**Reception service robot with tablet: product brief**

**Who it is for**
- Bank branches, hotels and office lobbies want a figure that greets visitors, leads them to a counter and lets them use a screen.
- A specialist maker sells it through dealers, who install it and repair it with hand tools.
- Volume: 100 a year.

**What it does**
- Drives itself, turns and nods its head, and gestures with its right arm. To a visitor, its left hand holds the tablet.
- Head turns at least 50° each way. Right arm rises at least to level.
- Drives at 0.5 m/s or more.
- Runs 8 hours on a charge at a mean 44 W, from a 24 V supply.

**Size and mass**
- 1.3 to 1.7 m tall, at most 700 mm wide.
- Turns on the spot inside a 900 mm circle, right arm lowered.
- At most 60 kg, for two people to lift.

**Floors**
- Indoor hard floors, 1:12 ramps, and 8 mm door sills in both directions.
- Sees obstacles and downward steps. Stops within 200 mm from full speed on a level floor.

**Visitors**
- 50 N touch anywhere on the picture: it must not rock.
- 200 N lean on the tablet's top edge; 100 N pull on the right hand; 150 N on the left. No damage.
- 50 N push at 1.1 m height from any side: it stays standing.
- A spilt drink must not stop it.

**Stopping**
- One emergency stop halts every axis, even if one of its contacts fails. Releasing it starts nothing.
- Staff can push the robot away while it is stopped or switched off.

**Must fit**
- Tablet: 12.3 inch, 290 × 194 × 8.5 mm, on a VESA 75 mount (M4), screen middle 950 to 1,200 mm high.
- Existing dock: two sprung contacts 60 mm apart, 92 mm above the floor, 24 V, 5 A, with an infrared beacon.

## Design

**1. What the lobby asks of the base**

The screen stands about 1.07 m high, so touches decide the stance. I work with a little over 50 kg (495 N), the sum of the pieces without cables, against a budget of 45 kg. The centre of mass is estimated 370 mm high and 25 mm ahead of the axle.

Two driven wheels on the body's axis let it turn on the spot. The tablet's lower corner, 252 mm to the side and 301 mm ahead, then sweeps a circle of 784 mm. The base is 583 mm wide.

**2. Keeping both tyres down without losing the stance**

- Rigid wheels between four castors lose grip on an uneven floor.
- Two independently sprung wheels keep grip but give little sideways support. The castors, 70 mm to each side, can swivel in to 50 mm: 495 N × 0.05 m / 1.1 m = 22.5 N or less would set the robot leaning on its springs, against the 50 N asked.
- I choose one welded swing axle for both wheels. It cannot twist, so the robot stands on the whole 440 mm track. Two 5 mm arms and a 40 × 20 × 2 box beam, all steel, pivot 135 mm ahead of the wheels. Springs and the axle's own weight put about 184 N on the tyres.

Pivots at axle height make forward drive press the tyres down by 100/135 = 0.74 N per newton. Braking eases them equally. At friction 0.5 the grip when braking is 0.5 × 184 / 1.37 = 67 N, or 1.33 m/s². From 0.63 m/s that takes 149 mm, plus 31 mm for a 50 ms delay.

A 1:12 ramp pulls with 41 N, or 2 N m per wheel. The 60 W, 50:1 gearmotors are rated for 8 N m and each brake holds 5. Wheels of 200 mm at 60 rpm give 0.63 m/s.

For a touch at the picture's top edge, the tipping moment is 50 N m. The front castors lift at about 64 N m, with all castors swivelled the worst way.

**3. A mast inside a thin skin**

Formed shells could carry the upper body only with heavy ribs and good joints. Instead an 8 mm steel chassis plate carries a 40 × 40 aluminium column, 838 mm long. A deck on four posts braces it at 399 mm. Above the waist, four 12 mm rods carry a bent steel chest plate, and milled aluminium plates hold the shoulder and neck bearings. The shells carry only themselves and small parts such as sensors, switches and loudspeakers.

**4. Who really holds the tablet**

If the left arm carried it, a 200 N lean would act 224 mm ahead of the upper cover screw's hole in the arm's 16 × 3 tube: 45 N m on 234 mm³, or 191 MPa, and every touch would shake the arm.

A 25 × 2 steel tube from the chest plate has a lever of 188 mm to the middle of the top edge. That is 38 N m on 770 mm³, or 49 MPa. At the edge's outer corner the lever is 300 mm: at most 60 N m, or 78 MPa. The chest plate's 100 × 4 flange sees 33.4 N m. Across its lower screw holes, where 92 mm of width is left, that is 136 MPa, so it is S355. The left hand only curls round the cradle. Its own 150 N load puts about 130 MPa into the arm's tube, at the same hole.

**5. A handshake stronger than the elbow**

With the forearm level, 100 N at 213 mm is 21 N m. The bus servo that fits the 63 mm elbow ball stalls at 3.3. So its gears need a bypass:

- A slip clutch on the horn: two faces × friction 0.3 × 317 N × 13.3 mm = 2.5 N m. It is set on the bench to between 2.3 and 2.7.
- Steel stops 3° past each end of travel. A lug there takes 21 N m / 15 mm = 1.4 kN.

A slip shifts the elbow's zero, so the controller finds it again against the straight stop. The shoulder has no clutch. Its current limit of 11 N m lets the arm be pushed down.

**6. Wires through turning joints**

A servo straight on the neck's axis would block the head's leads. It sits beside the axis and drives a hollow 25 mm shaft through 24 and 40 teeth. The shoulder does the same with a hollow 20 mm shaft and a 30 W gearmotor, 153:1 in all.

| Axis | Needs | Has, rated / peak |
|---|---|---|
| Shoulder | about 2 N m (1 kg at 0.2 m) | 6 / 11 N m |
| Elbow | about 0.4 N m | 1.1 / 2.5 N m |
| Head tilt | up to 1.1 N m (2.3 kg at 50 mm, leaning back) | 1.1 / 3.3 N m |
| Neck pan | inertia and friction only | 1.5 / 5 N m |

The tilt axis lies 25 mm forward so that the chin clears the shoulders. Leaning right back takes the tilt servo's whole rating, so the controller lets the head pass there but not rest.

**7. Eyes, floor and stop circuit**

- A laser scanner looks out of a wedge-shaped slot over more than 180°. Three ultrasonic pairs in front and three behind see what lies below its plane.
- Six infrared sensors watch the floor 415 mm from the axis. That is about 200 mm or more ahead of the front castors as they trail, even at a slanting edge, against 180 mm to stop.
- The stop button has two closed contacts. One feeds the motor contactor's coil; the other enables the drivers, the brakes and the upper body's motors. Either alone stops every axis. A separate reset button is needed to start again, and a release button opens the brakes for pushing.
- Battery: 24 V × 25 Ah = 600 Wh, or 13.6 hours at 44 W. A pack of 15 Ah would give 8.2 hours when new, and too little once it has aged.

**8. Making a hundred a year**

- Large shells: vacuum formed ABS, 4 mm for band, drum and skirt and 3 mm for hip, chest and head, routed and painted. Injection tools of this size suit far larger runs. The halves part at the sides so that they leave their tools. The visor is tinted polycarbonate.
- Arm covers, hands, ears, hatch and bonded blocks: PA12 printed from powder, which needs no tools and allows hollow shapes and bosses.
- Brackets and plates: laser cut and bent, with critical holes made after bending.
- Shafts and bearing housings: turned, each housing's bore and seating face in one chucking.
- Bought: motors, servos, wheels, castors, bearings, battery, computer, sensors, tablet.

**9. Cables**

The trunk runs up the column in two printed clips. Leads cross the neck and shoulder inside their shafts, with slack. The tablet's lead runs inside its bracket.

**10. Assembly and service**

1. Fit spring posts, swing axle, pivots, springs and castors to the chassis plate.
2. Add column, power units, battery, posts and sensor band.
3. Lower the loaded deck; close the drum; fit hip and front skirt.
4. Fit the shoulder and neck units, built on the bench, and the front chest.
5. Fit head, arms and tablet; plug in, the rear chest's buttons too, and try every axis and the stop circuit.
6. Close rear chest, rear skirt and hatch.

The hatch gives access to the deck's electronics. Changing the battery means taking the skirt and the drum off. Their screws need only hand tools, but it is a long job: the buyer must say whether dealers will take it on, or the battery needs a door of its own.

**11. Check against the brief**

- Height: met, 1,500 mm, within 1,300 to 1,700. Width: met, 583 mm of 700. Turning circle: met, 784 mm of 900.
- Mass: met by estimate, about 50 kg plus cables against 60, though that is over my own budget of 45 kg.
- Head and arm travel: met, 60° each way against 50°, and 100° against 90°. With the arm fully raised and bent, the fingertips can graze a lowered, turned head; the controller excludes that pose.
- Speed: met on a level floor, 0.63 m/s. On ramps the controller keeps to 0.4 m/s so as to stop in time, which is below the 0.5 asked. Unless the buyer agrees to that, the springs must press the tyres harder, which eats into the margin for touches. Ramp: to be tested. Pull and brakes suffice by calculation, but at the ramp's top edge, as on a sill, the wheels would have to rise 8 to 9 mm and can rise only 3, so a pair of castors lifts and the robot rocks. The 40 mm buffers on the spring posts must come down to about 31 mm; how far the robot then leans when pushed is to be worked out.
- 8 hours at 44 W, 24 V: met, 13.6 hours with a new battery. Worn to 80%, and with 6 W allowed for the depth cameras called for below, it gives 0.8 × 600 / 50 = 9.6 hours. A pack of 15 Ah would save about 2 kg, but has only 2% in hand when new.
- Sills: forwards, to be tested; 8 mm needs about 144 N at the front castors, at friction 0.50. That is all the friction I count on for braking, so nothing is in hand. Backwards, missed: reversing eases the tyres, which leaves 67 to 99 N against at least 140. To ask the buyer: may it turn round and cross every sill forwards? Even then it needs larger castor wheels, to have some grip in hand; their size and the room for them are to be worked out.
- Stop within 200 mm: 180 mm calculated, to be tested. Down a 1:12 ramp only 67 − 41 = 26 N slows the robot, and from full speed it would need over 400 mm. The controller therefore keeps to 0.4 m/s on ramps, which the dealer marks on its map: 155 mm, plus 20 mm for the delay.
- Obstacles and steps: to be tested up to the scanner's plane, missed above it. No range sensor sees what juts out there, such as a table top. Depth cameras ahead and behind must cover that height, at some cost in power; their windows, and places where tablet and arms don't block the view, are to be worked out.
- 50 N touch: holds by calculation, 50 against 64 N m. The margin is thin and rests on an estimated centre of mass, so it is to be tested.
- 200 N lean: the bracket holds by calculation, with at most 78 MPa in the tube, which yields at 235, and 136 in the flange, which yields at 355. It may sag through the 0.3 mm gap onto the left hand, which is to be tested.
- Hand loads: missed if the pull is level. 100 N can topple the robot from 495 × 0.152 / 100 = 0.75 m up, and a hand held out is higher. The base must stand wider, to be worked out for both hands; the drop sensors must then look further out, to keep their lead. Strength is to be tested, above all the printed hands and the shoulder's gears when forced.
- 50 N push: it falls at about 68 N (495 × 0.152 / 1.1). A castor may lift just below 50 N, so it can rock. To be tested.
- Spilt drink: to be tested. A foam seal closes the waist. The 2 mm gap round the scanner, in the slot's floor above the battery, is still open and must be sealed. Plain slots in the hatch would let a splash through to the electronics, so behind each lies a trough whose rim stands 1 mm higher than the slot: what comes in runs out again. The air has to pass over the rims, through gaps of 4.4 mm, so the cooling is to be tested too.
- Emergency stop and pushing away: provided; each single fault is to be tested. With a flat battery, pushing away is missed: the brakes stay shut, and the tyres must be skidded. One lever, reached from outside, must open both brakes without power and let them close when it is let go. How it reaches brakes that ride on the swing axle is to be worked out.
- Tablet, VESA 75 and dock: met, screen middle about 1,074 mm high, within 950 to 1,200. The cradle leaves 0.5 mm round a 290 × 194 mm tablet, on M4 holes 75 mm apart. The dock's contacts are 60 mm apart and 92 mm up, fused for its 5 A, with two beacon receivers.

**12. What comes next**

The model below still lacks the wider base, the larger castors, the shorter buffers, the scanner's seal, the depth cameras and the brakes' lever.

1. Before release, settle the stance, since touch, sills and stopping hang on it.
2. Also before release, draw and try the cures for obstacles and shut brakes, and try the hatch's troughs with a spilt drink.
3. Get the buyer's answers on sills, speed on ramps and battery changes; release waits for them.

design.py (build123d, millimetres) builds the pieces and their assembly, and ends with product, the parts list, where each made piece names the folder of its shop programs. Its other words: bodies: what moves as one, the first standing still; joins: how the copies of a body hold; joints: a tree, each at 0 in the pose drawn; stops: copies that meet at the end of a range; couples: gears, screws, belts and cables; rolls: how it runs on the floor; springs: their two ends; cables: drawn only; order: each copy with the way it comes from, and how far; show: about six seconds of the product at work; along: threaded on before the wire is fixed; yearly: how many are made in a year; spec: the ratings, loads, sizes and flows of such a product; drives: what moves each axis; tools: tool points with their payload; tolerances: datums, sizes and fits that matter, by piece. Part 1 of 5:

FILE: design.py
"""Reception service robot: a skirted body on two driven wheels, with a pan and tilt head, a gesturing right arm and a tablet on a bracket, which its left hand seems to hold."""

import math
from functools import cache
from itertools import accumulate

from build123d import *


# The robot faces -y; its left is +x. Shells on the body's axis have their origin on the floor.
UP, DOWN, LEFT, RIGHT, BACK, FRONT = (0, 0, 1), (0, 0, -1), (1, 0, 0), (-1, 0, 0), (0, 1, 0), (0, -1, 0)
BOTH = (1, -1)

# ---------------------------------------------------------------- skin
BASE_WALL, BODY_WALL, VEST_WALL, PRINT_WALL = 4, 3, 2, 2.2
SEAM, BOND, PAINT = 0.4, 0.2, 0.05  # half the gap between two shells, the glue line and the coat

BAND_Z, BAND_TOP = 22, 156
BAND_LINE = [(266, 10), (292, 42, 40), (288, 133, 7), (281.5, 141, 5), (279, 170)]  # radius, height, fillet: it curls under, and steps in to a lip under the drum
SONAR_PITCH, SONAR_CAN, SONAR_R = 26, 16, 277  # SONAR_R: radius of the modules' boards
SONAR_Z, MIDDLE_SONAR_Z, SONAR_ANGLE = 92, 110, 41
FRONT_HOLDERS, REAR_HOLDERS = (0, 1, 4), (2, 3, 5)  # each holds a sonar and a drop sensor
CONTACT_PITCH, CONTACT_D, RECEIVER_X, RECEIVER_Z = 60, 12, 42, 116  # dock contacts, and the receivers for the dock's beacon
CONTACT_NECK, TERMINAL_T, WAVE_WASHER = (8, 5), 0.8, (4.3, 9, 0.5)  # the neck stands 1 out of the contact's block, so that its screw clamps metal only
DROP_R, DROP_Z, DROP_SLANT = 291, 58, 25  # the drop sensors look at the floor 415 from the axis, 200 or more ahead of any wheel
DROP_SINK, DROP_WINDOW = 7, 8  # they stand behind the band's wall
BARREL, BARREL_EAR = (10, 16), 9  # the case of both kinds of infrared sensor
BAND_SEAM_Z, BAND_FOOT_BOLTS = 86, [(262, -16), (262, 16)]

DRUM_Z, DRUM_TOP, SLOT_Z = 143, 403, 370
DRUM_LINE = [(290, 125), (275, 232, 700), (240, 366, 330), (198, 428)]
SLOT_APEX, SLOT_SWEEP, SLOT_DRAFT, DRUM_EDGE = -150, 23, 8, 9  # the laser slot's back wall is a wedge
DRUM_OPENING, DRUM_RIM = 168, 44
DRUM_SEAM_Z, SWITCH_Z, SWITCH_ANGLE = 185, 185, 10

# Rows: height, half width, depth in front, depth behind, fullness (2 is an ellipse), and the middle's x where it wanders.
SKIRT = ((385, 204, 204, 204, 2), (440, 200, 200, 200, 2), (500, 195, 196, 196, 2), (560, 186, 190, 190, 2), (600, 176, 183, 183, 2), (640, 163, 175, 175, 2),
         (680, 150, 164, 164, 2), (720, 139, 150, 150, 2), (769, 123, 131, 131, 2), (807, 104, 109, 109, 2), (830, 86, 90, 90, 2))
SKIRT_Z, ARCH_TOP, ARCH_FOOT, ARCH_HALF = 404, 807, 724, 128
SKIRT_SEAM_Z = (416, 640)
SEAL_SINK, SEAL_WIDTH, SEAL_SQUEEZE = 0.5, 5, 1.3  # a sponge strip under the arch's edge, which presses on the hip
BADGE_Z, BADGE_D, BADGE_PEG = 660, 44, 8
HATCH_Z, HATCH_SIZE, HATCH_CORNER = 505, (170, 120), 15
LOUVRE = (1.6, 6, 3.5)  # the trough behind each of the hatch's vents: its wall, its depth, and its rim's height above the vent's middle
SPEAKER_X, SPEAKER_Z, SPEAKER_Y, SPEAKER_D = 30, 640, 146, 50

HIP = ((680, 136, 120, 120, 2.1), (730, 130, 115, 115, 2.1), (780, 119, 106, 106, 2.1), (853, 103, 91, 91, 2.1), (915, 86, 74, 74, 2.1), (935, 80, 68, 68, 2.1))
HIP_Z, WAIST_Z, HIP_EDGE = 700, 919, 7
HIP_OPENING = (108, 86, 14)

CHEST = ((905, 76, 68, 68, 2.1), (920, 84, 72, 72, 2.1), (945, 98, 77, 76, 2.2), (985, 113, 84, 81, 2.4), (1035, 124, 90, 86, 2.6), (1100, 125, 91, 88, 2.7),
         (1150, 123, 85, 82, 2.7), (1178, 117, 74, 71, 2.7), (1193, 103, 59, 57, 2.6), (1199, 82, 38, 38, 2.4), (1201, 45, 8, 8, 2))
VEST_LINE = [(60, 1215), (60, 1197, 7), (88, 1187, 7), (88, 1160, 8), (70, 1139, 10), (30, 1122, 8), (30, 995, 10), (66, 967), (97, 943), (145, 960), (145, 1215)]
NECK_HOLE, STOP_BUTTON_Z, RELEASE_ANGLE, CHEST_SEAM_Z = 50, 1115, 68, 975
RING_D, RING_END = 94, 146
COLLAR_D, COLLAR_Z, COLLAR_TOP = 110, 1203, 1240

HEAD = ((1214, 44, 64, 54, 2), (1224, 63, 82, 72, 2), (1240, 82, 98, 89, 2), (1257, 97, 109, 102, 2), (1280, 111, 118, 113, 2.1), (1305, 120, 122, 120, 2.1),
        (1335, 124, 123, 122, 2.1), (1365, 125, 122, 122, 2.1), (1400, 122, 117, 117, 2.1), (1435, 109, 104, 104, 2), (1470, 80, 76, 76, 2), (1490, 47, 45, 45, 2),
        (1498, 21, 20, 20, 2), (1500, 6, 6, 6, 2))
CHIN_Z, NAPE_Z, NAPE_HALF = 1224, 1233, 75
NOSE = (1314, 6, 26, 20)  # height, rise, half width, half height
VISOR_LINE = [(0, 1333, 14), (32, 1313, 60), (103, 1299, 16), (116, 1330, 12), (145, 1345)]  # lower edge, from the nose outward
EYE_X, EYE_Z, EYE_PITCH = 54, 1358, (7, 6.5)  # EYE_PITCH: of the lamps, across and up
EYE_ROWS = [(0, 2), (0, 3), (1, 4), *[(2, 4)] * 5, (1, 4), (0, 3), (0, 2)]  # each row's lamps, from and to, counted from the eye's middle outward
EAR_Z, EAR_LEAN = 1334, 7
EAR = ((100, 43, 54, 54, 2), (120, 43, 55, 55, 2), (131, 39, 51, 51, 2), (138, 29, 39, 39, 2), (141, 8, 10, 10, 2))  # along x

# The upper arm hangs from the shoulder's axis; forearm and hands run from the elbow and the wrist.
SHOULDER_Z, ELBOW_X, ELBOW_DROP, FOREARM_LENGTH = 1125, 219, 143, 165
UPPER_ARM = ((-160, 33, 33, 33, 2, 220), (-143, 33, 33, 33, 2, 219), (-110, 35, 35, 35, 2, 213), (-73, 37, 37, 37, 2, 202), (-45, 42, 40, 40, 2, 188),
             (-15, 48, 43, 43, 2, 171), (11, 47, 41, 41, 2, 159), (32, 36, 30, 30, 2, 153), (43, 20, 16, 16, 2, 153), (46, 5, 4, 4, 2, 155))
FOREARM_LINE = [(33, 0), (34, -55, 400), (30, -FOREARM_LENGTH)]
ELBOW_BALL, ELBOW_MITRE, ELBOW_PLAY = 31.5, 47, 1.2
RIGHT_HAND = ((-15, 29, 30, 30, 2), (10, 30, 32, 32, 2), (40, 28, 35, 37, 2.2), (68, 25, 34, 36, 2.3), (88, 21, 28, 30, 2.2), (101, 14, 18, 19, 2), (106, 4, 5, 5, 2))
LEFT_HAND = ((-25, 25, 27, 27, 2), (0, 27, 29, 28, 2), (30, 32, 32, 24, 2, 1), (65, 39, 37, 19, 2.1, 2), (98, 41, 38, 18, 2.1, 3),
             (121, 37, 33, 17, 2, 4), (135, 24, 22, 11, 2, 5), (140, 6, 6, 4, 2, 5))
# Fingers and thumbs: middle, half thickness, half length, turn
RIGHT_FINGERS = [((7, 24, 36), 18, 30, (-24, 0, 0)), *(((11, y, 72), 13, 26, (0, 0, 0)) for y in (-17, 0, 17))]
LEFT_FINGERS = [((-12, -126, 5), 14, 27, (8, 18, 0)), ((6, -129, 7), 12, 26, (8, 0, 0)), ((23, -125, 6), 11, 25, (10, -4, 0)), ((35, -100, 0), 11, 20, (0, 22, 0))]

TABLET_AT, TABLET_LEAN = (93, -260, 1071), 16
CRADLE, CRADLE_CORNER = (317, 210, 12), 8
TABLET, DISPLAY, TABLET_SHIFT = (290, 194, 8.5), (266, 174), -6

# ---------------------------------------------------------------- pose
PAN, ELBOW_BEND, CARRY_ANGLE, WRIST_BEND = -5, 34, 8, 19
LEFT_PITCH, LEFT_TWIST, LEFT_BEND = 15, 28, 62

# ---------------------------------------------------------------- threads
PITCH = {2: 0.4, 2.5: 0.45, 3: 0.5, 4: 0.7, 5: 0.8, 6: 1, 8: 1.25}
TAP_DRILL = {2: 1.6, 2.5: 2.05, 3: 2.5, 4: 3.3, 5: 4.2, 6: 5, 8: 6.8}
CLEAR = {2: 2.4, 2.5: 2.9, 3: 3.4, 4: 4.5, 5: 5.5, 6: 6.6}
INSERT_LENGTH, INSERT_SINK, LEAD_IN = {3: 4, 4: 6}, 0.5, 0.4
BEARINGS = {"6805": (25, 28.8, 37, 7), "6804": (20, 23.8, 32, 7), "684": (4, 5.6, 9, 4)}  # bore, over the inner ring, outside, width

# ---------------------------------------------------------------- chassis
PLATE_R, PLATE_Z, PLATE_T = 278, 65, 8
PLATE_TOP = PLATE_Z + PLATE_T
WHEEL_D, WHEEL_WIDTH, TRACK = 200, 45, 440
AXLE_Z = WHEEL_D / 2
MOTOR_FACE, MOTOR_SQUARE, MOTOR_OFFSET, MOTOR_BOLTS, MOTOR_PILOT = 186, 80, 15, 94, 34  # 80 mm gearhead: four M6 on a 94 circle
MOTOR_SHAFT, MOTOR_KEY = (15, 35), (5, 25, 3)  # DIN 6885 A: width, length, depth of its seat
WHEEL_SEAT, HUB_ENDS = TRACK / 2 - WHEEL_WIDTH / 2 - MOTOR_FACE, (6.5, 36.5)  # from the gearhead's face
END_WASHER = (6.4, 25, 2)
# Both wheels trail on one welded swing axle. It cannot twist, so the robot stands on the wheels' whole track; and the castors stand close in pairs, so both tyres stay down on an uneven floor.
# Its pivots lie ahead of the wheels and as high as their axles: driving presses the tyres down, and braking eases them before a castor can lift.
PIVOT_Y, SWING, SWING_ARM_T = -135, (-4.2, 1.4), 5  # SWING: the wheels drop 10, which the foot of a 1:12 ramp asks, and rise 3
BEAM, BEAM_Y = (40, 20, 2), 70  # box section: width, height, wall
BEAM_TOP = AXLE_Z + BEAM[1]
PIVOT_BUSH, PIVOT_FLANGE, PIVOT_PLAY = (10, 12, 7), (18, 1), 0.25
PIVOT_BLOCK, PIVOT_BOLT_Y, PIVOT_THREAD = (20, 40, 40), 12, (8, 13)
SPRING_POSTS, SPRING_POST_D, SPRING_POST_HOLE, SPRING_SEAT = [(i * 150, BEAM_Y) for i in BOTH], 10, 14, (5.3, 25, 2)
# 0.7 N/mm. The two springs and the axle's own weight put 185 N on the tyres together, and 150 with the wheels right down.
WHEEL_SPRING = dict(wire=1.8, outer=24, active_coils=14, free_length=90, fitted_length=45)
SPRING_TOP = BEAM_TOP + WHEEL_SPRING["fitted_length"]
BUFFER_D, BUFFER_L, DROOP_BUFFER_L = 18, 40, 12
CASTOR_D, CASTOR_TRAIL, CASTOR_BOLTS, CASTOR_AT = 50, 20, (21, 16), (70, 209)
BATTERY, BATTERY_Y, STRAP_T, STRAP_X, STRAP_WIDTH = (181, 129, 167), -134, 1.5, 106, 40
DRIVER_AT, DRIVER_PITCH = [(54, 126), (-54, 126)], 86
BATTERY_PAD, PAD_SQUEEZE = (150, STRAP_WIDTH - 4, 3), 1
CONVERTER_AT, CONTACTOR_AT, FUSE_AT, UNIT_PITCH = (48, 181), (-48, 181), (-135, BATTERY_Y), 64
HOLDER_SCREW_R, HOLDER_SCREW_X, HOLDER_FOOT = 258, 20, 6

# ---------------------------------------------------------------- column, deck and chest frame
COLUMN, COLUMN_BOLTS = 40, 14.5  # 40 x 40 section with 8 mm slots
COLUMN_CORE = [(5, -2), (5, 2), (2, 5), (-2, 5), (-5, 2), (-5, -2), (-2, -5), (2, -5)]
DECK_T, DECK_R, DECK_SETBACK = 4, 198, 18
DECK_TOP = DRUM_TOP - BASE_WALL
DECK_Z = DECK_TOP - DECK_T
POST_D, POSTS = 16, [(75, -56), (-75, -56), (118, 106), (-118, 106)]
CLIP, CLIP_Z, CLIP_WASHER = (18, 6), (686, 866), (6.4, 18, 1.6)  # CLIP: height, thickness
GUSSET_T, GUSSET_LEG, GUSSET_HOLE = 3, 38, 24
SCANNER_Y, SCANNER_Z, SCANNER_HOLE = -183, 332, 44
SCANNER_TAB, SCANNER_BOLTS = [(-14, -111), (14, -111)], [(-18, SCANNER_Y), (18, SCANNER_Y)]
COMPUTER_Y, COMPUTER_BOLTS, FAN_Y, FAN_BOLTS = 100, (45, 40), -66, 25
PANEL_GRIPS = (4.4, 4.2, 3.6, 4.3, 3.6)  # of the main switch, the charge socket, and the stop, reset and release buttons, on their curved walls
BOARD, BOARD_X, BOARD_Y, BOARD_LIFT, BOARD_T = (130, 70), 100, 20, 6, 1.6
BOARD_BOLTS = [(x, j * 30) for x in (-60, 0, 60) for j in BOTH]
CABLE_WAY_X, CABLE_WAY, TRUNK_Y, PAN_LEAD, GROMMET, NECK_GROMMET = 149, (16, 112), 33, (72, 30), 14, 16
# The leads that run up the column: x, side, diameter
TRUNK = {"supply": (-16, 1, 5), "stop button": (-4, 1, 4), "release button": (5, 1, 3.5), "hub": (14, 1, 4), "tablet": (0, -1, 4)}
# The middle of each plug on its board
POWER_PLUGS = {"battery": (-2, -17), "contactor": (18, -17), "left driver": (35, 20), "right driver": (49, 20), "upper body": (19, 25), "converter": (3, 19.5), "main switch": (-11, 19.5),
               "dock": (-37, -25), "cord": (-49, -25), "stop button": (-22.5, 28), "reset button": (-35, 28), "coil": (-47, 28), "chassis": (-46.25, 6)}
CHASSIS_PLUGS = {**{f"sonar {k + 1}": (x, 26) for k, x in zip(FRONT_HOLDERS + REAR_HOLDERS, (-46, -32, -18, 18, 32, 46))},
                 **{f"drop {k + 1}": (12 * n - 51, 19) for n, k in enumerate(FRONT_HOLDERS + REAR_HOLDERS)},
                 "receiver 1": (25, 19), "receiver 2": (39, 19), "left driver": (42, -27), "right driver": (22, -27), "supply": (-43, -27), "computer": (60, -4),
                 "right brake": (-25, -27), "left brake": (-14, -27), "release button": (-16, -9)}
UPPER_PLUGS = {"elbow": (-27, -29), "tilt": (-12, -29), "pan": (28, -29), "left eye": (14.5, -29), "right eye": (1.5, -29), "encoder": (-32, -18), "motor": (20, -15),
               "supply": (-31, 12), "computer": (40, 16)}
SPEAKER_BOLTS = [(0, -28), (0, 28)]
SKIRT_FOOT_BOLTS = [(176, -16), (176, 16)]
WAIST_T = 5
WAIST_TOP = WAIST_Z - BODY_WALL
COLUMN_TOP = WAIST_TOP - WAIST_T
HIP_BOLTS, ROD_D, RODS = [(66, 0), (-66, 0), (0, 55), (0, -55)], 12, (42, 25)
CHEST_PLATE_Z, CHEST_PLATE_T = 1046, 4
CHEST_PLATE_TOP = CHEST_PLATE_Z + CHEST_PLATE_T
FRONT_FLANGE_Y, REAR_FLANGE_Y = -70, 44  # their outer faces
CHEST_BOLT_X, CHEST_FRONT_Z, CHEST_BACK_Z = 15, 1130, (951, 1155)
UPPER_BOARD, UPPER_BOARD_BOLTS, UPPER_BOARD_Z = (90, 70), (40, 30), 1000
USB_HUB, USB_HUB_Z = (56, 30, 12), 1078
FOOT, FOOT_Z, FOOT_BOLTS, FOOT_WINDOW = (44, 58, 3), 1087, (12, 22), (52, 64, 5)
VESA, VESA_PLATE, TABLET_TUBE = 75, (95, 95, 3), (25, 2)  # VESA 75, M4
CRADLE_LIP, CRADLE_BACK, TUBE_HOLE = 2.5, 5, 22  # TUBE_HOLE: from the VESA plate
TABLET_PLUG, PLUG_POCKET, KEY_NOTCH, KEY_X = (9, 11, 6.5), (15, 16), 14, 110  # the socket is in the tablet's left edge, the power key in its upper one
LEAD_PLUG, LEAD_SOCKET, LEAD_SOCKET_AT, LEAD_PLUG_IN = (7, 9.8, 4.5), (14, 13, 8), (37, -50), 5  # the other end of the tablet's lead, which passes an 11 mm hole
TABLET_EDGE = TABLET_SHIFT + TABLET[0] / 2
CRADLE_BOLTS = [(x, j * 101) for x in (-145, 0, 145) for j in BOTH]

# ---------------------------------------------------------------- neck and shoulder drives
MODULE, GEAR_TEETH, PINION_TEETH, BACKLASH = 1.5, 40, 24, 0.1
CENTRES = MODULE * (GEAR_TEETH + PINION_TEETH) / 2
GEAR_WIDTH, GEAR_HUB, GEAR_GAP = 10, (35, 9), 2
STOP_R, STOP_PIN, STOP_PIN_L, OVERRUN, SHOULDER_STOP_TURN = 22, 4, 14, 3, 90
STOP_SLEEVE, STOP_PLAY = (1, 4), 1  # wall and length; its play in the slot
SLEEVE_GRIP, BUFFER_GRIP = 0.2, 0.5  # the rubber is stretched so far over its pin or shaft
DOWEL_PRESS, BEARING_BOND, PINION_HOLE, DRIVER_HOLE = 0.02, 0.02, 2.2, 4.5
PAN_RANGE, TILT_RANGE, SHOULDER_RANGE, ELBOW_RANGE = (-60, 60), (-15, 20), (-20, 100), (0, 90)
ELBOW_STOPS = (ELBOW_RANGE[0] - OVERRUN, ELBOW_RANGE[1] + OVERRUN)
SIDE_X, SIDE_T, SIDE_HALF, SIDE_BOLT_Y = 90, 8, 44, 30  # SIDE_X: inner face of the side plates
SIDE_OUT = SIDE_X + SIDE_T
NECK_PLATE_Z = 1151
NECK_PLATE_TOP = NECK_PLATE_Z + SIDE_T
BEARING_SINK = 2  # the outer ring stands this far into its plate, and so locates the housing
SHOULDER_HOUSING_L, SHOULDER_BOLTS, RING_BOLT_Y = 30, 39, 38
NECK_HOUSING_L, NECK_BOLTS = 33, 44.5
SHOULDER_MOTOR_BOLTS, SHAFT_FLAT, ROTOR_SET_Z = 35, 1, 12.5
ARM_HUB_X, ARM_HUB_BOLTS = 151, [(x, j * 16) for x in (5, 20) for j in BOTH]
ARM_HUB = (35, 45, 25)
GEAR_SET_Z, FLAT_WIDTH = GEAR_WIDTH + 4.5, 8
SHOULDER_FLATS = (SIDE_OUT + GEAR_GAP + GEAR_SET_Z, ARM_HUB_X + ARM_HUB[2] / 2)
SHOULDER_KEY, PINION_KEY = (4, 16, 2.5), (3, 14, 1.8)  # DIN 6885 A, as MOTOR_KEY
SHOULDER_KEYS_Z = (SIDE_OUT + GEAR_GAP + 10, SHOULDER_FLATS[1])
SOCKET_BOLTS, SOCKET_CROSS_X, SOCKET_ENDS, CORE_PIN = 38, 151, (125, 161), 5
YOKE_Z, YOKE_T, YOKE_HALF, YOKE_BOLTS, COLLAR_BOLT_Y = 1207, 4, 30, 34, 40
NECK_FLAT = NECK_PLATE_Z - GEAR_GAP - GEAR_SET_Z - YOKE_Z
TILT_Y, TILT_Z, TILT_STOP_R, TILT_STOP_PIN, TILT_OVERRUN = -25, 1260, 30, 6, 1  # the axis lies forward, so that the chin clears the shoulders at any pan
YOKE_ENDS, IDLER_FLANGE, IDLER_SHOULDER, TILT_STOP_THREAD = (TILT_Y - 14, 18), (10.3, 1), 6, (4, 6)
FORK_T, FORK_TOP, FORK_ENDS, FORK_BOLTS = 3, 1312, (-16, 40), [(i * 18, y) for i in BOTH for y in (-8, 30)]  # y from the tilt axis
FORK_IN = YOKE_HALF + 1
FORK_NOSE = 15  # radius of the long cheek's front corner, which swings inside the collar's rim
FRAME_FRONT, FRAME_TOP, FACE_BOLTS = -56, 1396, [(i * 14, z) for i in BOTH for z in (1334, 1386)]
MASK_WALL, MASK_LAP, MASK_LIP, MASK_Z, CAMERA_Y, CAMERA_L = 1.6, 14, 6, 1298, -78, 40  # MASK_LAP lies behind the jaw, down to MASK_Z; MASK_LIP under the cap
EYE_Y, EYE_TURN, EYE_PAD, EYE_RING_T, CELL_WALL = -98, 24, 5, 1.5, 1.2
EYE_BOARD, EYE_CORNER, EYE_BOLTS = (62, 78), 18, [(0, -9), (0, 9)]
MICROPHONE_AT, MICROPHONE_LEAN, MICROPHONE_SINK = (0, -34, 1494.5), 19, 13  # MICROPHONE_AT lies on the visor
MICROPHONE, MICROPHONE_CIRCLE, MICROPHONE_BOLTS, GASKET_T, GASKET_SQUEEZE = (60, 9), 48, [(-12, 0), (12, 0)], 1.5, 0.5
EAR_BOLTS, EAR_BOLT_X, EAR_INSERT_X = [(13, EAR_Z + j * 18) for j in BOTH], 130, 118
SERVO, SERVO_NOSE, HORN, HORN_BOLTS = (28.5, 46.5, 34), 11.25, (20.5, 4), 16
SERVO_BOLTS = [(i * 11, y) for i in BOTH for y in (-8, 32)]
SERVO_SIDE_BOLTS = [(y, z) for y in (4, 28) for z in (-11, -23)]
# The clevis's short outer leg is screwed to the clutch's lever. Its inner leg floats on a stud of the elbow bracket, and has a lug for each stop, where a push on the hand passes the servo by.
CLEVIS_IN, CLEVIS_T, CLEVIS_FLOAT, CLEVIS_BASE, CLEVIS_BOLTS = 20, 3, 1, 40, [(-4.5, 0), (4.5, 0)]
CLEVIS_NOSE, CLEVIS_HALF, CLEVIS_LUG = 11, 13, 19
INNER_LEG_X = HORN[1] + SERVO[2] - CLEVIS_IN + CLEVIS_FLOAT
CHEEK_X, ELBOW_BRACKET_T, ELBOW_BRACKET_TOP = INNER_LEG_X + CLEVIS_T + CLEVIS_FLOAT, 3, 48
STOP_EDGE, ELBOW_STOP_R, ELBOW_STOP_HEAD = 2, 17, 7  # the bracket's lower edge stops the straight arm, and a screw's head the bent one; each lies STOP_EDGE off the axis
STUD_D, STUD_SPIGOT, ELBOW_BRACKET_BOLTS = 12, 8, [(0, 42), (12, 42)]
# A slip clutch on the elbow servo's horn guards its gears: a disc spring squeezes the lever between two dry friction washers. Heights are from the servo's face
SLIP_TORQUE = 2.5  # N m; the nut is set to it on the bench, within 0.2, and locked
CLUTCH_D, CLUTCH_JOURNAL, CLUTCH_FLANGE, CLUTCH_WEB, CLUTCH_T = 30, 23, (0.5, 2), 1.5, 2  # CLUTCH_FLANGE: from and to; CLUTCH_T: of lever and plate
CLUTCH_THREAD, CLUTCH_PITCH, CLUTCH_TOP, CLUTCH_NUT = 6, 0.75, 12.2, (10, 3)  # ISO 4035 thin nut
FRICTION_WASHER, DOG_HOLE = (CLUTCH_JOURNAL + 0.2, CLUTCH_D, 1), 4.2
DISC_SPRING, DISC_FITTED = (6.2, 18, 0.6), 0.9  # DIN 2093, 1.2 high when free
INNER_WASHER_Z, LEVER_Z, OUTER_WASHER_Z, CLUTCH_PLATE_Z, DISC_Z, CLUTCH_NUT_Z = accumulate((CLUTCH_FLANGE[1], FRICTION_WASHER[2], CLUTCH_T, FRICTION_WASHER[2], CLUTCH_T, DISC_FITTED))
CLUTCH_FACE = HORN[1] + CLUTCH_WEB
LEVER_EYE, LEVER_END, LEVER_BOLTS = 32, 41, [(i * 7, -34.5) for i in BOTH]
OUTER_LEG_X, OUTER_LEG_TOP = HORN[1] - CLEVIS_IN - LEVER_Z, -28.5  # its outer face; it ends outside the elbow ball
LINK_Y, LINK_T, LINK_END = SERVO[0] / 2 + ELBOW_BRACKET_T, 5, -ELBOW_DROP - STOP_EDGE
LINK_LINE = [(151, 22, 3), (177, 22, 6), (200, -15, 20), (218, -70, 40), (230, -96, 20), (228, LINK_END, 3), (203, LINK_END, 3), (198, -100, 40), (188, -70, 40), (175, -34, 15), (151, -22, 3)]
RIGHT_COVER_BOLTS = [(188, -30), (203, -73)]
CORE_D, CORE_WALL, CORE_BEND, CORE_CORNER_X, CORE_END = 16, 3, 32, 190, 160
LEFT_COVER_BOLTS = [(CORE_CORNER_X + (ELBOW_X - CORE_CORNER_X) * drop / ELBOW_DROP, -drop) for drop in (50, 95)]
FOREARM_BOLTS, HAND_SLEEVE, WRIST_WALL = (70, 142), 24, 6  # the bolts: down from the elbow
COVER_SEAT = 13  # where the heads of the forearm's screws bear

# ---------------------------------------------------------------- turned profiles: (diameter, z)
DOCK_CONTACT = [(0, -CONTACT_NECK[1]), (CONTACT_NECK[0] - 0.6, -CONTACT_NECK[1]), (CONTACT_NECK[0], 0.3 - CONTACT_NECK[1]), (CONTACT_NECK[0], 0), (CONTACT_D - 1.2, 0), (CONTACT_D - 0.2, 0.5),
                (CONTACT_D - 0.2, 17), (CONTACT_D - 2.2, 18), (0, 18)]
ELBOW_STUD = [(0, -2.8), (STUD_SPIGOT - 0.6, -2.8), (STUD_SPIGOT - 0.02, -2.5), (STUD_SPIGOT - 0.02, 0), (STUD_D - 0.06, 0), (STUD_D - 0.06, 4.1), (STUD_D - 0.9, 4.5), (0, 4.5)]
CLUTCH_HUB = [(0, HORN[1]), (HORN[0] + 0.05, HORN[1]), (HORN[0] + 0.05, CLUTCH_FLANGE[0] + 0.5), (HORN[0] + 1.05, CLUTCH_FLANGE[0]), *((CLUTCH_D, z) for z in CLUTCH_FLANGE),
              (CLUTCH_JOURNAL - 0.06, CLUTCH_FLANGE[1]), (CLUTCH_JOURNAL - 0.06, CLUTCH_FACE - 0.2), (CLUTCH_JOURNAL - 0.46, CLUTCH_FACE),
              (CLUTCH_THREAD, CLUTCH_FACE), (CLUTCH_THREAD, CLUTCH_TOP - 0.5), (CLUTCH_THREAD - 1, CLUTCH_TOP), (0, CLUTCH_TOP)]
BADGE = [(0, -4), (BADGE_PEG - 1.1, -4), (BADGE_PEG - 0.1, -3.5), (BADGE_PEG - 0.1, 0), (BADGE_D, 0), (BADGE_D, 1.5), (BADGE_D - 2, 2.5), (BADGE_D - 6, 2.5), (BADGE_D - 6, 3), (BADGE_D - 9, 3.5), (0, 3.5)]
SHOULDER_HOUSING = [(33, 0), (45, 0), (46, 0.5), (46, 29.5), (45, SHOULDER_HOUSING_L), (29, SHOULDER_HOUSING_L), (29, 28), (32, 28), (32, 0.5)]
SHOULDER_SPACER = [(29, 0), (31.3, 0), (31.9, 0.3), (31.9, 15.6), (31.3, 15.9), (29, 15.9)]
SHOULDER_SHAFT = [(13, 44), (19, 44), (19.98, 44.5), (19.98, 84.5), (20.01, 85), (20.01, 92), (23.5, 92), (23.5, 100), (19.98, 100), (19.98, 175.5), (19, 176), (13, 176), (12, 175.5), (12, 44.5)]
NECK_HOUSING = [(38, 0), (51, 0), (52, 0.5), (52, 32.5), (51, NECK_HOUSING_L), (34, NECK_HOUSING_L), (34, 31), (37, 31), (37, 0.5)]
NECK_SPACER = [(34, 0), (36.3, 0), (36.9, 0.3), (36.9, 18.6), (36.3, 18.9), (34, 18.9)]
NECK_SHAFT = [(17, -77), (24, -77), (24.98, -76.5), (24.98, -24.5), (25.01, -24), (25.01, -17), (28.5, -17), (28.5, -6), (45, -6), (46, -5.5), (46, 0), (19.9, 0), (19.9, 3), (18.9, 3.5), (17, 3.5),
              (16, 3), (16, -76.5)]
ARM_SOCKET = [(0, 95), (18.9, 95), (19.9, 95.5), (19.9, SIDE_OUT), (50, SIDE_OUT), (50, 103.5), (49, 104), (24, 104), (24, 160.5), (23, SOCKET_ENDS[1]), (17.2, SOCKET_ENDS[1]), (16.2, 160.5),
              (16.2, SOCKET_ENDS[0]), (0, SOCKET_ENDS[0])]


def gear_blank(teeth, bore, hub, nose=0.0):
    """A gear's turned profile: teeth from z = 0, the hub above them, and a nose below that bears on an inner ring."""
    tip, top = MODULE * (teeth + 2), GEAR_WIDTH + hub[1]
    under = [(bore + 1, -nose), (bore + 3.5, -nose), (bore + 3.5, 0)] if nose else [(bore + 1, 0)]
    return [*under, (tip, 0), (tip, GEAR_WIDTH), (hub[0], GEAR_WIDTH), (hub[0], top - 0.5), (hub[0] - 1, top), (bore + 1, top), (bore, top - 0.5), (bore, 0.5 - nose)]


SHOULDER_GEAR = gear_blank(GEAR_TEETH, 20, GEAR_HUB)
NECK_GEAR = gear_blank(GEAR_TEETH, 25, GEAR_HUB, nose=SIDE_T - BEARING_SINK + GEAR_GAP)
SHOULDER_PINION = gear_blank(PINION_TEETH, 8, (20, GEAR_HUB[1]))
PINION_RECESS = 3  # for its screws' heads
NECK_PINION = [(8, PINION_RECESS), (21, PINION_RECESS), (21, 0), *gear_blank(PINION_TEETH, 8, (HORN[0], SIDE_T - HORN[1] + GEAR_GAP))[1:-1]]


# ================================================================ modelling aids
def facing(way, *points):
    """Places whose +z points that way."""
    return [Location(Plane(origin=p, z_dir=way)) for p in points]


def four(x, y):
    return [(i * x, j * y) for i in BOTH for j in BOTH]


def circle_of(d, count=4, start=45):
    return [(d / 2 * math.cos(a), d / 2 * math.sin(a)) for a in (math.radians(start + 360 * k / count) for k in range(count))]


def on_top(z, points):
    return [Pos(x, y, z) for x, y in points]


def underneath(z, points):
    return [Pos(x, y, z) * Rot(180, 0, 0) for x, y in points]


def within(frames, places):
    return [frame * place for frame in frames for place in places]


def sunk(places, depth):
    return within(places, [Pos(0, 0, -depth)])


def lifted(places, *heights):
    return within(places, [Pos(0, 0, z) for z in heights])


def holes(places, d, depth):
    """Holes from each place along its -z."""
    with Locations(*places):
        Cylinder(d / 2, depth, align=(Align.CENTER, Align.CENTER, Align.MAX), mode=Mode.SUBTRACT)


def lead_in(places, d):
    """A chamfer in the mouth of the hole at each place."""
    with Locations(*places):
        Cone(d / 2 - LEAD_IN, d / 2 + LEAD_IN, 2 * LEAD_IN, align=(Align.CENTER, Align.CENTER, Align.MAX), mode=Mode.SUBTRACT)


def blind_threads(places, d, depth):
    """Tapped holes, drilled three pitches deeper."""
    holes(places, d, depth)
    holes(places, TAP_DRILL[d], depth + 3 * PITCH[d])


def pegs(places, d, height, mode=Mode.ADD):
    """Round bosses from each place along its +z."""
    with Locations(*places):
        Cylinder(d / 2, height, align=(Align.CENTER, Align.CENTER, Align.MIN), mode=mode)


def block(xs, ys, zs, mode=Mode.ADD):
    """A box between two limits on each axis."""
    with Locations(tuple(sum(v) / 2 for v in (xs, ys, zs))):
        Box(*(abs(v[1] - v[0]) for v in (xs, ys, zs)), mode=mode)


def outline(*corners):
    """A face through corners (x, y), or (x, y, radius) where they are round."""
    face = Face(Wire.make_polygon([c[:2] for c in corners]))
    for x, y, *radius in corners:
        if radius:
            face = face.fillet_2d(radius[0], [face.vertices().sort_by_distance((x, y, 0))[0]])
    return face if face.normal_at().Z > 0 else -face


def shifted(line, by):
    """A line of corners moved to its left; its fillets keep their centres."""
    points, out = [Vector(c[:2]) for c in line], []
    ways = [(b - a).normalized() for a, b in zip(points, points[1:])]
    for corner, point, a, b in zip(line, points, ways[:1] + ways, ways + ways[-1:]):
        moved = point + Vector(-a.Y - b.Y, a.X + b.X) * (by / (1 + a.dot(b)))
        out.append((moved.X, moved.Y, *(r - math.copysign(1, a.cross(b).Z) * by for r in corner[2:])))
    return out


def folded(middle, t):
    """The section of sheet t thick, bent along this middle line with an inside radius of t."""
    line = [middle[0], *((*p, 1.5 * t) for p in middle[1:-1]), middle[-1]]
    return outline(*shifted(line, t / 2), *shifted(line, -t / 2)[::-1])


def spun(line, inset=0.0):
    """The half section of a round body whose skin is this rising line, less inset."""
    line = shifted(line, inset)
    return Plane.XZ * outline((0, line[0][1]), *line, (0, line[-1][1]))


def turned(profile):
    """The half section of a turned piece, from its corners (diameter, z)."""
    return Plane.XZ * outline(*((d / 2, z) for d, z in profile))


@cache
def smooth(rows, count):
    """So many rows at even steps, on curves through the given ones that never overshoot them."""
    rows = [(*r, 0)[:6] for r in rows]
    steps = [math.hypot(b[0] - a[0], max(abs(v - u) for u, v in zip(a[1:4], b[1:4]))) for a, b in zip(rows, rows[1:])]
    rates = [[(v - u) / h for u, v in zip(a, b)] for a, b, h in zip(rows, rows[1:], steps)]
    slopes = [rates[0], *([2 * p * q / (p + q) if p * q > 0 else 0 for p, q in zip(a, b)] for a, b in zip(rates, rates[1:])), rates[-1]]
    starts, out = [0, *accumulate(steps)], []
    for s in (starts[-1] * i / (count - 1) for i in range(count)):
        k = min(sum(s >= start for start in starts[1:]), len(steps) - 1)
        t, h = (s - starts[k]) / steps[k], steps[k]
        out.append([(1 + 2 * t) * (1 - t) ** 2 * a + t * (1 - t) ** 2 * h * p + t * t * (3 - 2 * t) * b + t * t * (t - 1) * h * q
                    for a, b, p, q in zip(rows[k], rows[k + 1], slopes[k], slopes[k + 1])])
    return out


def skin_point(row, angle, nose=None):
    """The point of a row's section at this angle from +x."""
    z, half, front, back, n, middle = row
    c, s = math.cos(math.radians(angle)), math.sin(math.radians(angle))
    full = (abs(c) ** n + abs(s) ** n) ** (-1 / n)
    x, y = half * full * c, (back if s > 0 else front) * full * s
    if nose and s < 0:
        y -= nose[1] * math.exp(-((x / nose[2]) ** 2) - ((z - nose[0]) / nose[3]) ** 2)
    return Vector(middle + x, y, z)


@cache
def body(rows, inset=0.0, count=16, around=24, nose=None):
    """A smooth solid lofted through the rows, less inset all round."""
    grid = [[skin_point(row, 45 + 360 * k / around, nose) for k in range(around)] for row in smooth(rows, count)]
    sections = []
    for ring, below, above in zip(grid, grid[:1] + grid, grid[1:] + grid[-1:]):
        points = [p - (ring[(k + 1) % around] - ring[k - 1]).cross(above[k] - below[k]).normalized() * inset for k, p in enumerate(ring)]
        if ring is below or ring is above:
            points = [Vector(p.X, p.Y, sum(q.Z for q in points) / around) for p in points]
        sections.append(Wire([Edge.make_spline(points, periodic=True, parameters=list(range(around + 1)))]))
    return Solid.make_loft(sections)


def on_skin(rows, z, angle):
    """The place on a lofted skin at this height and angle, with +z pointing out."""
    fine = smooth(rows, 400)
    k = next(k for k, row in enumerate(fine) if row[0] > z)
    row = [a + (b - a) * (z - fine[k - 1][0]) / (fine[k][0] - fine[k - 1][0]) for a, b in zip(fine[k - 1], fine[k])]
    normal = (skin_point(row, angle + 1) - skin_point(row, angle - 1)).cross(skin_point(fine[k], angle) - skin_point(fine[k - 1], angle))
    return Location(Plane(origin=skin_point(row, angle), z_dir=normal))


def on_flank(start, end, z, angle):
    """The place on a round shell's straight flank between two corners, at this height and angle, with +z pointing out."""
    (r0, z0), (r1, z1) = start[:2], end[:2]
    slope = (r0 - r1) / (z1 - z0)
    return Rot(0, 0, angle) * Pos(r0 - slope * (z - z0), 0, z) * Rot(0, 90 - math.degrees(math.atan(slope)), 0)


def on_drum(z, angle):
    return on_flank(*DRUM_LINE[:2], z, angle)


def keep_half(side, z0, z1):
    """Trims a shell to its front (-1) or rear (1) half, between two heights."""
    block((-400, 400), (side * SEAM, side * 400), (z0, z1), Mode.INTERSECT)


def mirrored(piece):
    with BuildPart() as p:
        add(mirror(piece, about=Plane.YZ, mode=Mode.PRIVATE))
    return p.part


# ================================================================ frames
def wedge_y(x, setback):
    """The y of a line that runs behind the laser slot's wall."""
    return SLOT_APEX + setback + abs(x) * math.tan(math.radians(SLOT_SWEEP))


SIDES = [Rot(0, 0, 0), Rot(0, 0, 180)]  # left, right
AXLES = [side * Pos(MOTOR_FACE, 0, AXLE_Z) * Rot(0, 90, 0) for side in SIDES]  # on the gearhead's face, z outward
GEARHEAD_BOLTS = [(x - MOTOR_OFFSET, y) for x, y in circle_of(MOTOR_BOLTS)]
SWING_ARMS = [Pos(x, 0, AXLE_Z) * Location(Plane.YZ) for x in (MOTOR_FACE, -MOTOR_FACE - SWING_ARM_T)]
PIVOTS = [facing((i, 0, 0), (i * MOTOR_FACE, PIVOT_Y, AXLE_Z))[0] for i in BOTH]  # on each arm's inner face, z outward
PIVOT_BLOCKS = on_top(PLATE_TOP, [(i * (MOTOR_FACE - PIVOT_FLANGE[1] - PIVOT_PLAY - PIVOT_BLOCK[0] / 2), PIVOT_Y) for i in BOTH])
PIVOT_BOLTS = [(0, j * PIVOT_BOLT_Y) for j in BOTH]
SPRING_POST_FEET, SPRING_FEET, SPRING_TOPS = (on_top(z, SPRING_POSTS) for z in (PLATE_TOP, BEAM_TOP, SPRING_TOP))
CASTORS = on_top(PLATE_Z, four(*CASTOR_AT))
SONAR_HOLDERS = [Rot(0, 0, a) for a in (-SONAR_ANGLE, SONAR_ANGLE, 180 - SONAR_ANGLE, 180 + SONAR_ANGLE)]
HOLDERS = SONAR_HOLDERS + SIDES  # the last two stand in the middle, before and behind
SONARS = [turn * Pos(0, -SONAR_R, SONAR_Z if turn in SONAR_HOLDERS else MIDDLE_SONAR_Z) * Rot(90, 0, 0) for turn in HOLDERS]
SONAR_BOLTS = [(-20.5, 8.5), (20.5, -8.5)]
CONTACTS = [Pos(i * CONTACT_PITCH / 2, SONAR_R - 2, SONAR_Z) * Rot(-90, 0, 0) for i in BOTH]
RECEIVERS = [Pos(i * RECEIVER_X, SONAR_R - 8, RECEIVER_Z) * Rot(-90, 0, 0) * Rot(0, 0, 90) for i in BOTH]
HOLDER_FEET = on_top(PLATE_TOP + HOLDER_FOOT, [(i * HOLDER_SCREW_X, -HOLDER_SCREW_R) for i in BOTH])
HOLDER_BOLTS = within(HOLDERS, HOLDER_FEET)
DROP_SEAT = Pos(0, -DROP_R, DROP_Z) * Rot(90 + DROP_SLANT, 0, 0) * Pos(0, 0, -BARREL[1] - DROP_SINK)
DROP_SENSORS = within(HOLDERS, [DROP_SEAT])
DRIVERS = on_top(PLATE_TOP, DRIVER_AT)
CONVERTER, CONTACTOR = on_top(PLATE_TOP, [CONVERTER_AT, CONTACTOR_AT])
FUSE_HOLDER = Pos(*FUSE_AT, PLATE_TOP) * Rot(0, 0, -90)
DECK_BOARDS = [Pos(i * BOARD_X, BOARD_Y, DECK_TOP + BOARD_LIFT) * Rot(0, 0, 90) for i in BOTH]  # power, chassis controller
FLOOR_BOLTS = [(x, wedge_y(x, 31)) for x in (-130, -60, 60, 130)]
DRUM_BACK_BOLTS = circle_of(2 * DRUM_OPENING + 32, 8)[:3]
FOOT_BLOCK_BOLTS = [(i * x, y) for i in BOTH for x, y in SKIRT_FOOT_BOLTS]
SEAM_ANGLE = 5  # the seam screws stand this far behind the seam
DRUM_SEAM_BOLTS = [on_drum(DRUM_SEAM_Z, a) for a in (SEAM_ANGLE - 2, 182 - SEAM_ANGLE)]
BAND_SEAM_BOLTS = [on_flank(*BAND_LINE[1:3], BAND_SEAM_Z, a) for a in (SEAM_ANGLE - 2, 182 - SEAM_ANGLE)]
SKIRT_SEAM_BOLTS = [on_skin(SKIRT, z, a) for z in SKIRT_SEAM_Z for a in (SEAM_ANGLE, 180 - SEAM_ANGLE)]
HATCH_BOLTS = [on_skin(SKIRT, HATCH_Z + j * 51, 90 + i * 22) for i in BOTH for j in BOTH]
HATCH_VENTS = [(0, HATCH_Z + 12 * k) for k in range(-3, 4)]
SPEAKERS = [Pos(i * SPEAKER_X, SPEAKER_Y, SPEAKER_Z) * Rot(-90, 0, 0) for i in BOTH]
SPEAKER_HOLES = within(SPEAKERS, on_top(34, [(0, 0), *circle_of(18, 6, 0), *circle_of(36, 12, 0)]))
MAIN_SWITCH, RESET_BUTTON, CHARGE_SOCKET = (on_drum(SWITCH_Z, 90 + i * SWITCH_ANGLE) for i in (1, 0, -1))
CHEST_SEAM_BOLTS = [on_skin(CHEST, CHEST_SEAM_Z, a) for a in (SEAM_ANGLE, 180 - SEAM_ANGLE)]
STOP_BUTTON, RELEASE_BUTTON = (on_skin(CHEST, STOP_BUTTON_Z, a) * Pos(0, 0, BOND / 2) for a in (90, RELEASE_ANGLE))
BADGE_PLACE = on_skin(SKIRT, BADGE_Z, 270)
UPPER_BOARD_PLACE = Pos(0, REAR_FLANGE_Y + BOARD_LIFT, UPPER_BOARD_Z) * Rot(-90, 0, 0)
USB_HUB_PLACE = Location(Plane(origin=(SIDE_X, 0, USB_HUB_Z), x_dir=BACK, z_dir=RIGHT))
TABLET_FRAME = Pos(*TABLET_AT) * Rot(90 - TABLET_LEAN, 0, 0)  # z toward the visitor
VESA_FRAME = TABLET_FRAME * Pos(0, 0, -CRADLE_BACK - VESA_PLATE[2])
FOOT_FRAME = Pos(0, FRONT_FLANGE_Y, FOOT_Z) * Rot(90, 0, 0)
TABLET_TUBE_FRAME = Location(Plane(origin=(FOOT_FRAME * Pos(0, 0, FOOT[2])).position, z_dir=VESA_FRAME.position - (FOOT_FRAME * Pos(0, 0, FOOT[2])).position))
TUBE_WAY = (VESA_FRAME.position - TABLET_TUBE_FRAME.position).normalized()
TUBE_EXIT = facing(TUBE_WAY.cross(Vector(DOWN)), VESA_FRAME.position - TUBE_WAY * TUBE_HOLE)[0]  # z out of the tube's left side

SHOULDER = Pos(0, 0, SHOULDER_Z)
RIGHT_AXIS = Location(Plane(origin=(0, 0, SHOULDER_Z), x_dir=UP, z_dir=RIGHT))  # z is the distance from the middle
RIGHT_MOTOR = RIGHT_AXIS * Pos(-CENTRES, 0, SIDE_X)
LEFT_ARM = SHOULDER * Rot(-LEFT_PITCH, 0, 0)
LEFT_AXIS = LEFT_ARM * Rot(0, 90, 0)
ELBOW = SHOULDER * Pos(-ELBOW_X, 0, -ELBOW_DROP)
ELBOW_SERVO = ELBOW * Location(Plane(origin=(HORN[1] - CLEVIS_IN, 0, 0), x_dir=FRONT, z_dir=RIGHT))
CLEVIS = ELBOW * Rot(-ELBOW_BEND, 0, 0)
CARRY = Rot(0, -CARRY_ANGLE, 0)
LEFT_HINGE = Pos(ELBOW_X, 0, -ELBOW_DROP) * Rot(0, 0, -LEFT_TWIST)  # in the left arm's frame
LEFT_ELBOW = LEFT_HINGE * Rot(-LEFT_BEND, 0, 0)
FOREARMS = [CLEVIS * CARRY, LEFT_ARM * LEFT_ELBOW]  # right, left; each runs along its -z
WRISTS = [forearm * Pos(0, 0, -FOREARM_LENGTH - SEAM) for forearm in FOREARMS]

NECK = Rot(0, 0, PAN)  # all that pans
NECK_GEAR_PLACE = NECK * Pos(0, 0, NECK_PLATE_Z - GEAR_GAP) * Rot(0, 0, 90) * Rot(180, 0, 0)
PAN_SERVO = Pos(CENTRES, 0, NECK_PLATE_TOP) * Rot(0, 0, 90) * Rot(180, 0, 0)
PAN_HORN = Pos(CENTRES, 0, NECK_PLATE_TOP) * Rot(0, 0, 180 / PINION_TEETH - PAN * GEAR_TEETH / PINION_TEETH) * Rot(180, 0, 0)
TILT = NECK * Pos(0, TILT_Y, TILT_Z)
TILT_SERVO = Location(Plane(origin=(FORK_IN + FORK_T, 0, 0), x_dir=FRONT, z_dir=RIGHT))  # in the tilt frame

EYES = [Pos(i * EYE_X, EYE_Y, EYE_Z) * Rot(0, 0, i * EYE_TURN) * Rot(90, 0, 0) for i in BOTH]  # in the neck's frame, on the face of each eye's pad
EYE_BOARDS = sunk(within([NECK], EYES), EYE_PAD + BOARD_T)
CROWN = Pos(*MICROPHONE_AT) * Rot(MICROPHONE_LEAN, 0, 0)  # in the neck's frame
MICROPHONE_HOLES = within([CROWN], on_top(0, circle_of(MICROPHONE_CIRCLE, 6, 0)))
MICROPHONE_PLACE = NECK * CROWN * Pos(0, 0, -MICROPHONE_SINK - MICROPHONE[1])

ARMHOLES = [*facing(LEFT, (135, 0, SHOULDER_Z)), *facing(RIGHT, (-135, 0, SHOULDER_Z))]
CHEST_FRONT_BOLTS = facing(FRONT, *((i * CHEST_BOLT_X, FRONT_FLANGE_Y - 6, CHEST_FRONT_Z) for i in BOTH))
CHEST_BACK_BOLTS = facing(BACK, *((i * CHEST_BOLT_X, REAR_FLANGE_Y + 6, z) for z in CHEST_BACK_Z for i in BOTH))


def ear_bolts(side):
    return facing((side, 0, 0), *((side * EAR_BOLT_X, y, z) for y, z in EAR_BOLTS))


def windows(sensors, ahead=8):
    return within(sensors, [Pos(0, 0, BARREL[1] + ahead)])


def sonar_cans(sonars):
    return within(sonars, on_top(20, [(i * SONAR_PITCH / 2, 0) for i in BOTH]))


# ================================================================ screws, inserts and pins: where each head bears
def flipped(places):
    return within(places, [Rot(180, 0, 0)])


PIVOT_SCREWS = sunk(PIVOTS, PIVOT_FLANGE[1] + PIVOT_PLAY)
PIVOT_BLOCK_SCREWS = within(PIVOT_BLOCKS, underneath(-PLATE_T, PIVOT_BOLTS))
CONTACT_ENDS = flipped(sunk(CONTACTS, CONTACT_NECK[1]))
BAND_FOOT_SCREWS = within(SIDES, on_top(PLATE_TOP + HOLDER_FOOT, BAND_FOOT_BOLTS))
CASTOR_SCREWS = within(CASTORS, underneath(-2.5, four(*CASTOR_BOLTS)))
STRAP_SCREWS = on_top(PLATE_TOP + 2 * STRAP_T, [(i * STRAP_X, BATTERY_Y) for i in BOTH])
UNIT_SCREWS = [unit * Pos(i * pitch / 2, 0, 3) for units, pitch in ((DRIVERS, DRIVER_PITCH), ((CONVERTER, CONTACTOR, FUSE_HOLDER), UNIT_PITCH)) for unit in units for i in BOTH]
GUSSETS = [side * Pos(COLUMN / 2, 0, DECK_TOP) for side in SIDES]
GUSSET_BOLTS = within(GUSSETS, [Pos(GUSSET_HOLE, 0, GUSSET_T)])
CLIPS = [Pos(0, 0, z) for z in CLIP_Z]
CLIP_SEATS = within(CLIPS, facing(LEFT, (COLUMN / 2 + CLIP[1], 0, 0)))
FORK_SCREWS = within([TILT], underneath(FORK_TOP - TILT_Z - FORK_T, FORK_BOLTS))
COMPUTER_SCREWS = within([Pos(0, COMPUTER_Y)], underneath(DECK_Z, four(*COMPUTER_BOLTS)))
FAN_SCREWS = within([Pos(0, FAN_Y)], underneath(DECK_Z - 20, four(FAN_BOLTS, FAN_BOLTS)))
DECK_BOARD_SCREWS, UPPER_BOARD_SCREWS = within(DECK_BOARDS, on_top(BOARD_T, BOARD_BOLTS)), within([UPPER_BOARD_PLACE], on_top(BOARD_T, four(*UPPER_BOARD_BOLTS)))
BOARD_SCREWS = DECK_BOARD_SCREWS + UPPER_BOARD_SCREWS
USB_HUB_SCREWS = within([USB_HUB_PLACE], on_top(3, [(i * UNIT_PITCH / 2, 0) for i in BOTH]))
SEAM_SCREWS = DRUM_SEAM_BOLTS + SKIRT_SEAM_BOLTS
SIDE_PLATES = [RIGHT_AXIS * Pos(0, 0, SIDE_X), Location(Plane(origin=(SIDE_X, 0, SHOULDER_Z), x_dir=UP, z_dir=LEFT))]
SHOULDER_RINGS = within(SIDE_PLATES, [Pos(0, 0, SIDE_T)])
SHOULDER_HOUSING_PLACE = SIDE_PLATES[0] * Rot(180, 0, 0)
ENCODER = SHOULDER_HOUSING_PLACE * Pos(0, 0, SHOULDER_HOUSING_L)
SHOULDER_GEAR_PLACE = RIGHT_AXIS * Pos(0, 0, SIDE_OUT + GEAR_GAP)
SHOULDER_ROTOR = RIGHT_MOTOR * Rot(0, 0, 180 / PINION_TEETH)
SHOULDER_PINION_PLACE = SHOULDER_ROTOR * Pos(0, 0, SIDE_T + GEAR_GAP)
NECK_PINION_PLACE = PAN_HORN * Pos(0, 0, SIDE_T + GEAR_GAP + GEAR_WIDTH) * Rot(180, 0, 0)
ARM_HUB_PLACE = RIGHT_AXIS * Pos(0, 0, ARM_HUB_X)
LINK = SHOULDER * Location(Plane(origin=(0, LINK_Y, 0), x_dir=RIGHT, z_dir=BACK))
HORNS = [PAN_HORN, TILT * TILT_SERVO, CLEVIS * ELBOW.inverse() * ELBOW_SERVO]
SERVOS = [PAN_SERVO, TILT * TILT_SERVO, ELBOW_SERVO]
CLUTCH = HORNS[2]
SHOULDER_STOP = circle_of(2 * STOP_R, 1, SHOULDER_STOP_TURN)
STOP_PINS = [*underneath(NECK_PLATE_TOP, [(0, STOP_R)]), *within(SIDE_PLATES[:1], on_top(0, SHOULDER_STOP))]
TILT_STOP = TILT * facing(RIGHT, (-YOKE_HALF, TILT_STOP_R, 0))[0]
TILT_IDLER = TILT * facing(RIGHT, (-YOKE_HALF, 0, 0))[0]
STUD_SEAT, STOP_SEAT = facing(RIGHT, (CHEEK_X, 0, 0), (CHEEK_X, ELBOW_STOP_HEAD / 2 - STOP_EDGE, ELBOW_STOP_R))  # in the elbow's frame
LINK_SERVO_BOLTS = [(HORN[1] - CLEVIS_IN - z, y) for y, z in SERVO_SIDE_BOLTS]  # x and z in the elbow's frame
RIGHT_BOSSES = within([SHOULDER], facing(BACK, *((-x, LINK_Y, z) for x, z in RIGHT_COVER_BOLTS)))
LEFT_BOSSES = within([LEFT_ARM], facing(BACK, *((x, -CORE_D / 2, z) for x, z in LEFT_COVER_BOLTS)))
FOREARM_BOSSES = within(FOREARMS, facing(BACK, (0, -CORE_D / 2, -FOREARM_BOLTS[0]), (0, 1 - HAND_SLEEVE / 2, -FOREARM_BOLTS[1])))
FACE_POSTS = within([NECK], facing(BACK, *((x, FRAME_FRONT, z) for x, z in FACE_BOLTS)))
EAR_SCREWS = within([NECK], ear_bolts(1) + ear_bolts(-1))

# Screws named "thread lock" get medium-strength locker; it is kept off those that clamp ABS or PC.
FASTENERS = {
    "Gearhead screw, thread lock": ("ISO4762 M6x16", within(AXLES, on_top(SWING_ARM_T, GEARHEAD_BOLTS))),
    "Wheel screw, thread lock": ("ISO4762 M6x16", within(AXLES, [Pos(0, 0, HUB_ENDS[1] + END_WASHER[2])])),
    "Pivot block screw, thread lock": ("ISO4762 M6x16", PIVOT_BLOCK_SCREWS),
    "Spring post screw, thread lock": ("ISO4762 M5x16", underneath(PLATE_Z, SPRING_POSTS) + lifted(SPRING_TOPS, SPRING_SEAT[2])),
    "Castor screw, thread lock": ("ISO7380 M6x10", CASTOR_SCREWS),
    "Strap screw": ("ISO4762 M5x10", STRAP_SCREWS),
    "Unit screw, thread lock": ("ISO4762 M4x10", UNIT_SCREWS),
    "Sensor screw": ("TAPPING 2.2x6.5", within(DROP_SENSORS + RECEIVERS, underneath(-1.5, [(BARREL_EAR, 0)]))),
    "Sonar screw": ("TAPPING 2.2x6.5", within(SONARS, underneath(-BOARD_T, SONAR_BOLTS))),
    "Contact screw": ("ISO4762 M4x8", lifted(CONTACT_ENDS, TERMINAL_T + WAVE_WASHER[2])),
    "Holder screw": ("ISO7380 M4x12", HOLDER_BOLTS + BAND_FOOT_SCREWS),
    "Column screw": ("ISO4762 M5x20", underneath(PLATE_Z, four(COLUMN_BOLTS, COLUMN_BOLTS)) + on_top(WAIST_TOP, four(COLUMN_BOLTS, COLUMN_BOLTS))),
    "Post screw": ("ISO4762 M6x20", underneath(PLATE_Z, POSTS) + on_top(DECK_TOP, POSTS)),
    "Gusset bolt": ("ISO4762 M6x16", GUSSET_BOLTS),
    "Gusset screw": ("ISO4762 M6x12", within(GUSSETS, facing(LEFT, (GUSSET_T, 0, GUSSET_HOLE)))),
    "Clip screw": ("ISO4762 M6x16", within(CLIP_SEATS, [Pos(0, 0, CLIP_WASHER[2])])),
    "Scanner bracket screw": ("ISO4762 M4x8", underneath(DECK_Z - 2, SCANNER_TAB)),
    "Scanner screw": ("ISO4762 M3x6", underneath(SCANNER_Z - 2, SCANNER_BOLTS)),
    "Computer screw": ("ISO4762 M4x10", COMPUTER_SCREWS),
    "Fan screw": ("ISO4762 M4x25", FAN_SCREWS),
    "Board screw": ("ISO4762 M3x12", BOARD_SCREWS),
    "Drum screw": ("ISO7380 M4x12", on_top(DRUM_TOP + 3, FLOOR_BOLTS) + on_top(DRUM_TOP, DRUM_BACK_BOLTS)),
    "Skirt foot screw": ("ISO4762 M4x16", on_top(DRUM_TOP + HOLDER_FOOT, FOOT_BLOCK_BOLTS)),
